We supply cabinets and open racks to installers of small communications rooms.
They need a 2U cantilever shelf for modems, small switches, recorders and power supplies that have no rack mounting of their own.

1. Volume: 3,000 a year, in batches. This is a cheap accessory, so cost matters a great deal.
2. It fixes to the two front posts of a 19-inch rack (EIA-310, IEC 60297), with no rear support. The panel is 482.6 x 88.1 mm in a space 88.9 mm high. The posts are 450 mm apart in the clear. The fixing holes are 465.1 mm apart across and 76.2 mm apart in height. The rack supplies M6 screws, plain or toothed washers, and cage nuts.
3. It holds equipment up to 380 mm wide, 260 mm deep and 75 mm high.
4. It reaches no more than 350 mm behind the posts, to leave room for cabling.
5. It carries 20 kg with no lasting bend, either spread evenly or as one unit of about 220 x 200 mm in the middle. Loaded, it must not touch a full-height unit in the space below.
6. Fully loaded, it also withstands a 250 N sideways push at floor level.
7. Equipment must not slide off the front or rear, and can be tied down with 25 mm straps. Ports and cables stay within reach.
8. Room air must reach the equipment from below, without a fan.
9. It weighs no more than 3 kg. One technician fits or removes it from the front with a screwdriver, without moving the neighbouring units.
10. Use is indoors and dry. The colour is light grey, RAL 7035, to match our cabinets. Edges must be safe for hands and cables, and the shelf must be able to be earthed to the rack.
11. We cut, punch, bend, weld and machine metal, and have paint and assembly lines. Outside suppliers provide castings, extrusions, mouldings, plating and fasteners.

## Design

**What 20 kg does to two front posts**

1. **The ears carry a moment as well as a weight.** 20 kg is 196 N. On a shelf 300 mm deep, an even load is centred 148 mm behind the post faces, so the moment is 196 x 0.148 = 29 N m. It presses the tops of the ears against the posts and pulls their feet forward. Over the 76.2 mm between screws, each lower screw takes 29 / 0.0762 / 2 = about 190 N. The ear's foot, where this force leaves the sheet, is the place to watch.

2. **The space below sets the stiffness.** An 88.1 mm panel stands 0.4 mm inside each end of its 88.9 mm space. A full-height unit below therefore ends 0.8 mm under the foot of my ears. The floor's height and its sag have to be settled together.

**Where the floor and walls go**

3. **The floor lies low, with the walls above it.** The alternative is a high floor on brackets underneath. With 75 mm of equipment above, only 13 mm of panel height remains for floor and bracket. The moment would then enter the ears over 13 mm: 29 / 0.013 / 2 = about 1.1 kN on each side, nearly six times the pull at a lower screw. Walls above the floor use almost the whole panel height and leave 84.2 mm above the floor.

4. **The walls slope.** The moment falls to nothing at the rear, so each wall drops from 88.1 mm at the ear to 12 mm at the back, measured from the ears' foot. Full-height walls would add two triangles of 291 x 76 mm, or 0.33 kg, and would shut off the sides from cables and air. At the front, a wall about 80 mm high and 1.9 mm thick has a section modulus of about 2,000 mm³. Half the moment stresses it to only about 7 MPa, so the wall itself is not the limit.

5. **The depth is 300 mm.** This leaves 296 mm between the front and rear lips, so 260 mm equipment has 36 mm for plugs. Using the full 350 mm would raise the moment by about 18%, and the ear's foot has no such margin (decision 8).

6. **The body is 442 mm wide.** That leaves 4 mm a side in the 450 mm opening. A wall leaning out by one degree uses 1.5 mm of it.

**One blank or a tray with added ears**

7. **Everything is folded from one sheet.** Separate ears, welded or riveted on, would put a joint where the moment is greatest and add work to a cheap product. The price of one piece is that the blank must unfold without overlap. The ear's foot lies beside the front lip in the flat, so the lip stops 5.5 mm short of the wall. That leaves a slit of about 2 mm between them, roughly one sheet thickness. It also leaves an open notch at the ear's foot.

**Stress at the ear's foot**

8. **The sheet is S355MC steel, 1.9 mm thick.** I estimate a peak of about 207 MPa at the notch with 20 kg spread. S235, which yields at 235 MPa, would bear that, but not the sideways push as well, which brings the peak to about 310 MPa, or 400 MPa with the push at the rear. S355MC yields at 355 MPa, which covers only the first, though it costs more and springs back further in the folds. Bending stress in the ear rises with the inverse square of thickness, so 1.5 mm sheet would reach 207 x (1.9 / 1.5)² = about 330 MPa from the weight alone, and pass 355 MPa with the push. Sheet of 2.5 mm would bring the shelf to 2.3 x 2.5 / 1.9 = 3.0 kg and use up the mass limit. Aluminium of the same thickness has a third of the stiffness, so it would sag about three times as far.

9. **The front notch runs 8 mm back from the ear's front face, with R2 roots.** It frees the bottom of the wall from the stiff floor just behind the ear, which eases the load at the foot of the ear's fold.

**Keeping the floor out of the next unit**

10. **Two lips, 10 mm high, stiffen the floor across its 438 mm span.** As a simple beam without vents, a flat floor has a second moment of 171 mm⁴ and would sag 5 x 196 x 438³ / (384 x 210,000 x 171) = 6 mm. The lips raise the second moment to about 1,070 mm⁴ and cut the sag to about 1 mm. They stand 8.1 mm above the floor, enough to stop equipment sliding but low enough to reach over.

11. **The underside is 2 mm above the ears' foot.** That gives 2.8 mm to a full-height unit below. Allowing for dishing and for the ears, I estimate a sag of 1.5 mm with 20 kg spread and 2.4 mm with it in the middle. The shelf can also settle 0.2 mm on its screws. A floor level with the ears' foot would have only 0.8 mm and would touch.

**Air, straps and screws**

12. **There are 38 vents of 40 x 10 mm, in two bands.** Each band has staggered rows of 6, 7 and 6. They open about 11% of the floor and pass a 25 mm strap near the front and rear. The outermost rows are 240 mm apart, so a deeper unit covers at least one of them and cannot be strapped from front to rear. A plain strip 150 mm deep remains in the middle. For deeper units, each wall has two slots of 32 x 6 mm at mid-depth, one above the other. A 25 mm strap loops round the 6 mm bar between them and runs across the unit, with nothing under the floor. A strap 2 mm thick still passes between the posts.

13. **Each ear has two horizontal slots, 10.5 x 6.6 mm.** With about 0.08 mm of paint on each face, an M6 screw keeps 2.2 mm of play each way across, for post spacing and bend scatter. In height it keeps only 0.2 mm each way, which limits settling.

**Making 3,000 a year**

- **Cut:** by laser. The blank is about 610 x 325 mm, and a press tool that size would not pay at this volume. The laser also cuts the reliefs without special punches.
- **Deburr:** before folding, while the sheet is flat. Lip and wall tips are R1 and the ears' outer corners R3.
- **Fold:** six bends on the press brake, all with a 1.9 mm inside radius, so one punch radius and one die opening serve. The vents stay at least 17 mm from any fold and the strap slots 8 mm, which clears a 12 mm die opening. The bending angle is set for the springback of S355MC on the first pieces of each batch.
- **Paint:** wash, then light grey powder, after folding so that the coat does not crack. The open corners drain the wash, and the shelf hangs by a mounting slot.
- **Bought parts:** none beyond sheet and powder. The screws, washers and cage nuts belong to the rack.

**Order of folding and fitting**

1. Fold the ears, which go the opposite way to the other bends.
2. Fold the front and rear lips, the front one over a die that fits between the ears.
3. Fold the walls, with a punch that fits between the lips and a die that ends behind the ears.
4. Check width, ear flatness and slot positions on a rack gauge, then wash and paint.
5. In the rack, clip in four cage nuts. Loop any cross strap round the bars in the walls, then slide the shelf in from the front.
6. Start the lower screws, then the upper ones; level and tighten. Use toothed washers to cut through the paint for the earth bond.
7. Load the shelf, with heavy items near the ears.

**Check against the brief**

- **Volume:** met; no step needs a dedicated press tool.
- **Cost:** not costed; sheet, laser time, folding and powder must be priced before release.
- **Rack fit:** met; panel 482.6 x 88.1 mm, slots on 465.1 x 76.2 mm centres, body 442 mm in 450 mm.
- **Equipment size:** met; 438 mm between walls, 296 mm between lips, 84.2 mm above the floor, for 380 x 260 x 75 mm.
- **Reach:** met; 298 mm behind the posts, of 350 mm allowed.
- **20 kg without lasting bend:** to be tested. The estimated peak is 207 MPa spread and 217 MPa in the middle, against 355 MPa.
- **Clear of the unit below:** to be tested. With the load in the middle, the estimate leaves only 0.2 mm, and the floor dips slightly past its own 2U line. The floor must rise before release, and the front lip's gap widen to match; 9.2 mm is spare above 75 mm equipment.
- **250 N sideways with full load:** missed by estimate for a push at the rear; elsewhere to be tested, with both loads together. A push at mid-depth twists the shelf between the posts and adds 250 x 0.15 / 0.4651 = 81 N to the 190 N at one lower screw. The peak at the edge of the ear's fold rises in proportion, to 217 x (190 + 81) / 190 = about 310 MPa. S235 would yield there; S355MC has 45 MPa in hand. At the rear the push adds 250 x 0.298 / 0.4651 = 160 N, and the peak reaches 217 x (190 + 160) / 190 = about 400 MPa, past yield. Both sums leave out the direct sideways pull in the ears, which has to be worked out across the notch. The open notch avoids a weld, but its weak spot stays open: the ear's foot needs thicker sheet. At 2.2 mm the 400 MPa would fall to about 300 MPa, at 2.7 kg.
- **Retention and access:** met; 8.1 mm stops at front and rear, with the front open above them.
- **Straps:** met for units at least 25 mm high, at any depth up to 260 mm, by a 25 mm strap across the unit between the wall slots. They cost a little more laser time. Flatter units lie too low for that strap. They can be strapped through the outermost vents if they are up to about 240 mm deep and the space below is free. Above a full-height unit, 20 kg in the middle leaves only 2.8 - 2.4 - 0.2 = 0.2 mm under the floor for a strap. Flat units there, or deeper than 240 mm, are missed: the floor needs strap slots beside the unit, and must rise to leave room for the strap below.
- **Air:** to be tested. The vents are open, but a full-height unit directly below leaves them a gap of 2.8 mm at most. The buyer must say whether that space can stay free; if not, the floor must rise further.
- **Mass:** met; 0.153 m² x 1.9 mm x 7,850 kg/m³ = 2.3 kg, of 3 kg allowed.
- **Fitting from the front:** met; four screws, then a straight pull of the empty shelf inside its own 88.9 mm space.
- **Colour and dry indoor use:** met; RAL 7035 powder, about 0.08 mm thick.
- **Safe edges:** to be tested after deburring and painting.
- **Earthing:** to be tested through the toothed washers.

design.py (build123d, millimetres) builds the pieces and their assembly, and ends with product, the parts list, where each made piece names the folder of its shop programs. Its other words: bodies: what moves as one, the first standing still; order: each copy with the way it comes from, and how far; stands: false if it is held, hung or bolted down; mounted: what a wall, door or bench holds; carries: the load of its use; yearly: how many are made in a year; spec: the ratings, loads, sizes and flows of such a product; tools: tool points with their payload.

FILE: design.py
"""19-inch 2U cantilever rack shelf: one steel sheet, folded six times."""
from build123d import *

# Sheet
T = 1.9                     # 14 gauge, for the rated load at the foot of the ears
BEND_R = T                  # inside radius of all folds
FOLD = BEND_R + T           # outside radius

# Mounting face: rack 19 2U (EIA-310, IEC 60297)
PANEL_W, PANEL_H = 482.6, 88.1
HOLES_X, HOLES_Z = 465.1, 76.2
MOUNT_L, MOUNT_W = 10.5, 6.6    # slots for M6 rack screws
EAR_R = 3

# Tray: y = 0 at the front of the ears, z = 0 at their foot
WIDTH, DEPTH = 442, 300     # passes the 450 between the posts
FLOOR_Z = 2                 # underside above the ears' foot, so the loaded floor clears the unit below
LIP_H = 10                  # both lips, and the rear end of the walls
LIP_GAP = 5.5               # front lip to wall, with room in the blank for the ear's foot
CORNER_R = 1                # on the corners that hands and cables meet
RELIEF = FOLD + 1           # depth of the corner notches from the outer faces, to clear the folds
RELIEF_R = 2                # their root radius
FRONT_RELIEF = 8            # the front ones run this far back, to ease the foot of the ear's fold
LIP_TOP = FLOOR_Z + LIP_H
WALL_X = WIDTH / 2 - T      # inner face of a wall
WALL_END = DEPTH - RELIEF
FRONT_LIP_X = WALL_X - LIP_GAP
REAR_LIP_X = WIDTH / 2 - RELIEF

# Vents: a front and a rear band of three staggered rows
VENT_L, VENT_W = 40, 10
VENT_PITCH, ROW_PITCH = 60, 20
VENT_MARGIN = 30            # from the front or rear face to the middle of the first row
ROW_COUNTS = (6, 7, 6)
VENT_ROWS = [(y, count) for row, count in enumerate(ROW_COUNTS)
             for y in (VENT_MARGIN + row * ROW_PITCH, DEPTH - VENT_MARGIN - row * ROW_PITCH)]

# Strap slots: two in each wall at mid-depth, with a bar between them for a 25 mm strap
STRAP_L, STRAP_W = 32, 6
STRAP_PITCH = 12
STRAP_Z = 23                # middle of the bar; keeps the lower slot clear of the floor's fold

RATED_KG = 20               # spread over the floor
SIDE_N = 250                # sideways push on the load


def folded_section(*outer_face):
    """Section of a sheet with one fold; the metal lies to the left of the three points."""
    with BuildSketch(mode=Mode.PRIVATE) as section:
        with BuildLine():
            FilletPolyline(*outer_face, radius=FOLD)
            offset(amount=T, side=Side.LEFT)
        make_face()
    return section.sketch


def make_shelf():
    with BuildPart() as shelf:
        # Right half of the floor, with its wall; plain underside
        with BuildSketch(Plane.XZ.offset(-FOLD)):
            add(folded_section((0, FLOOR_Z), (WIDTH / 2, FLOOR_Z), (WIDTH / 2, PANEL_H)))
        extrude(amount=DEPTH - 2 * FOLD, dir=(0, 1, 0))

        # Ear, folded outward from the wall's front edge
        with BuildSketch():
            add(folded_section((WALL_X, RELIEF), (WALL_X, 0), (PANEL_W / 2, 0)))
        extrude(amount=PANEL_H, dir=(0, 0, 1))
        fillet(shelf.edges().filter_by(Axis.Y).group_by(Axis.X)[-1], EAR_R)
        with BuildSketch(Plane.XZ):
            with Locations((HOLES_X / 2, PANEL_H / 2)), GridLocations(0, HOLES_Z, 1, 2):
                SlotOverall(MOUNT_L, MOUNT_W)
        extrude(amount=-T, mode=Mode.SUBTRACT)

        # The wall slopes from the ear down to the height of the lips
        with BuildSketch(Plane.YZ.offset(WALL_X)):
            Polygon((FOLD, PANEL_H), (WALL_END, LIP_TOP), (DEPTH, LIP_TOP), (DEPTH, PANEL_H), align=None)
        extrude(amount=T, mode=Mode.SUBTRACT)

        # Front and rear lips
        with BuildSketch(Plane.YZ):
            add(folded_section((0, LIP_TOP), (0, FLOOR_Z), (LIP_H, FLOOR_Z)))
        extrude(amount=FRONT_LIP_X, dir=(1, 0, 0))
        with BuildSketch(Plane.YZ):
            add(folded_section((DEPTH - LIP_H, FLOOR_Z), (DEPTH, FLOOR_Z), (DEPTH, LIP_TOP)))
        extrude(amount=REAR_LIP_X, dir=(1, 0, 0))

        # Front relief, where the folds of lip, wall and ear meet
        with BuildPart(mode=Mode.SUBTRACT) as relief:
            with Locations((FRONT_LIP_X, 0, FLOOR_Z)):
                Box(LIP_GAP + RELIEF, 2 * FRONT_RELIEF, 2 * RELIEF, align=(Align.MIN, Align.CENTER, Align.CENTER))
            fillet(relief.edges(), RELIEF_R)

        # Rear relief, which leaves an open seam between lip and wall
        with BuildSketch():
            with Locations((WIDTH / 2, DEPTH)):
                RectangleRounded(2 * RELIEF, 2 * RELIEF, RELIEF_R)
        extrude(amount=LIP_TOP, mode=Mode.SUBTRACT)

        # Round the tips of the lips and the wall, and the inner corner of the ear's foot
        corners = shelf.edges().filter_by(lambda edge: abs(edge.length - T) < 0.01 and edge.center().X > T)
        tips = corners.filter_by(lambda edge: abs(edge.center().Z - LIP_TOP) < 0.01)
        foot = corners.group_by(Axis.Z)[0].sort_by(Axis.X)[0]
        fillet([*tips, foot], CORNER_R)

        # Strap slots in the wall
        with BuildSketch(Plane.YZ.offset(WALL_X)):
            with Locations((DEPTH / 2, STRAP_Z)), GridLocations(0, STRAP_PITCH, 1, 2):
                SlotOverall(STRAP_L, STRAP_W)
        extrude(amount=T, mode=Mode.SUBTRACT)

        mirror(about=Plane.YZ)

        # Vents
        with BuildSketch(Plane.XY.offset(FLOOR_Z)):
            for y, count in VENT_ROWS:
                with Locations((0, y)), GridLocations(VENT_PITCH, 0, count, 1):
                    SlotOverall(VENT_L, VENT_W)
        extrude(amount=T, mode=Mode.SUBTRACT)
    return shelf.part


if __name__ == "__main__":
    shelf = make_shelf()
    assembly = Compound(children=[
        Location((0, 0, 0)) * shelf,  # Shelf-1
    ])

product = {
    "name": "19-inch 2U cantilever rack shelf",
    "yearly": 3000,
    "pieces": {"Shelf": {"folder": "shelf", "material": "steel S355MC", "finish": "#cbd0cc paint"}},
    "bodies": {"shelf": ["Shelf-1"]},
    "order": [{"put": ["Shelf-1"]}],
    "stands": False,
    # Held only at the ears by the rack's own four M6 screws and cage nuts, and earthed by their toothed washers
    "mounted": ["Shelf-1"],
    "carries": [{"on": ["Shelf-1"], "newtons": round(RATED_KG * 9.81)}],
    "spec": {
        "size": [PANEL_W, DEPTH, PANEL_H],
        "grams": 2300,
        "rated_kg": RATED_KG,
        "loads": [{"on": "Shelf-1", "newtons": SIDE_N, "way": [1, 0, 0], "at": [0, DEPTH / 2, FLOOR_Z + T]}],
        "mates": [["Shelf-1", "rack 19 2U"]],
        "swap": {"pull": [0, -1, 0], "grip": "Shelf-1", "tools": True},   # gripped by the ears once the rack screws are out
    },
}
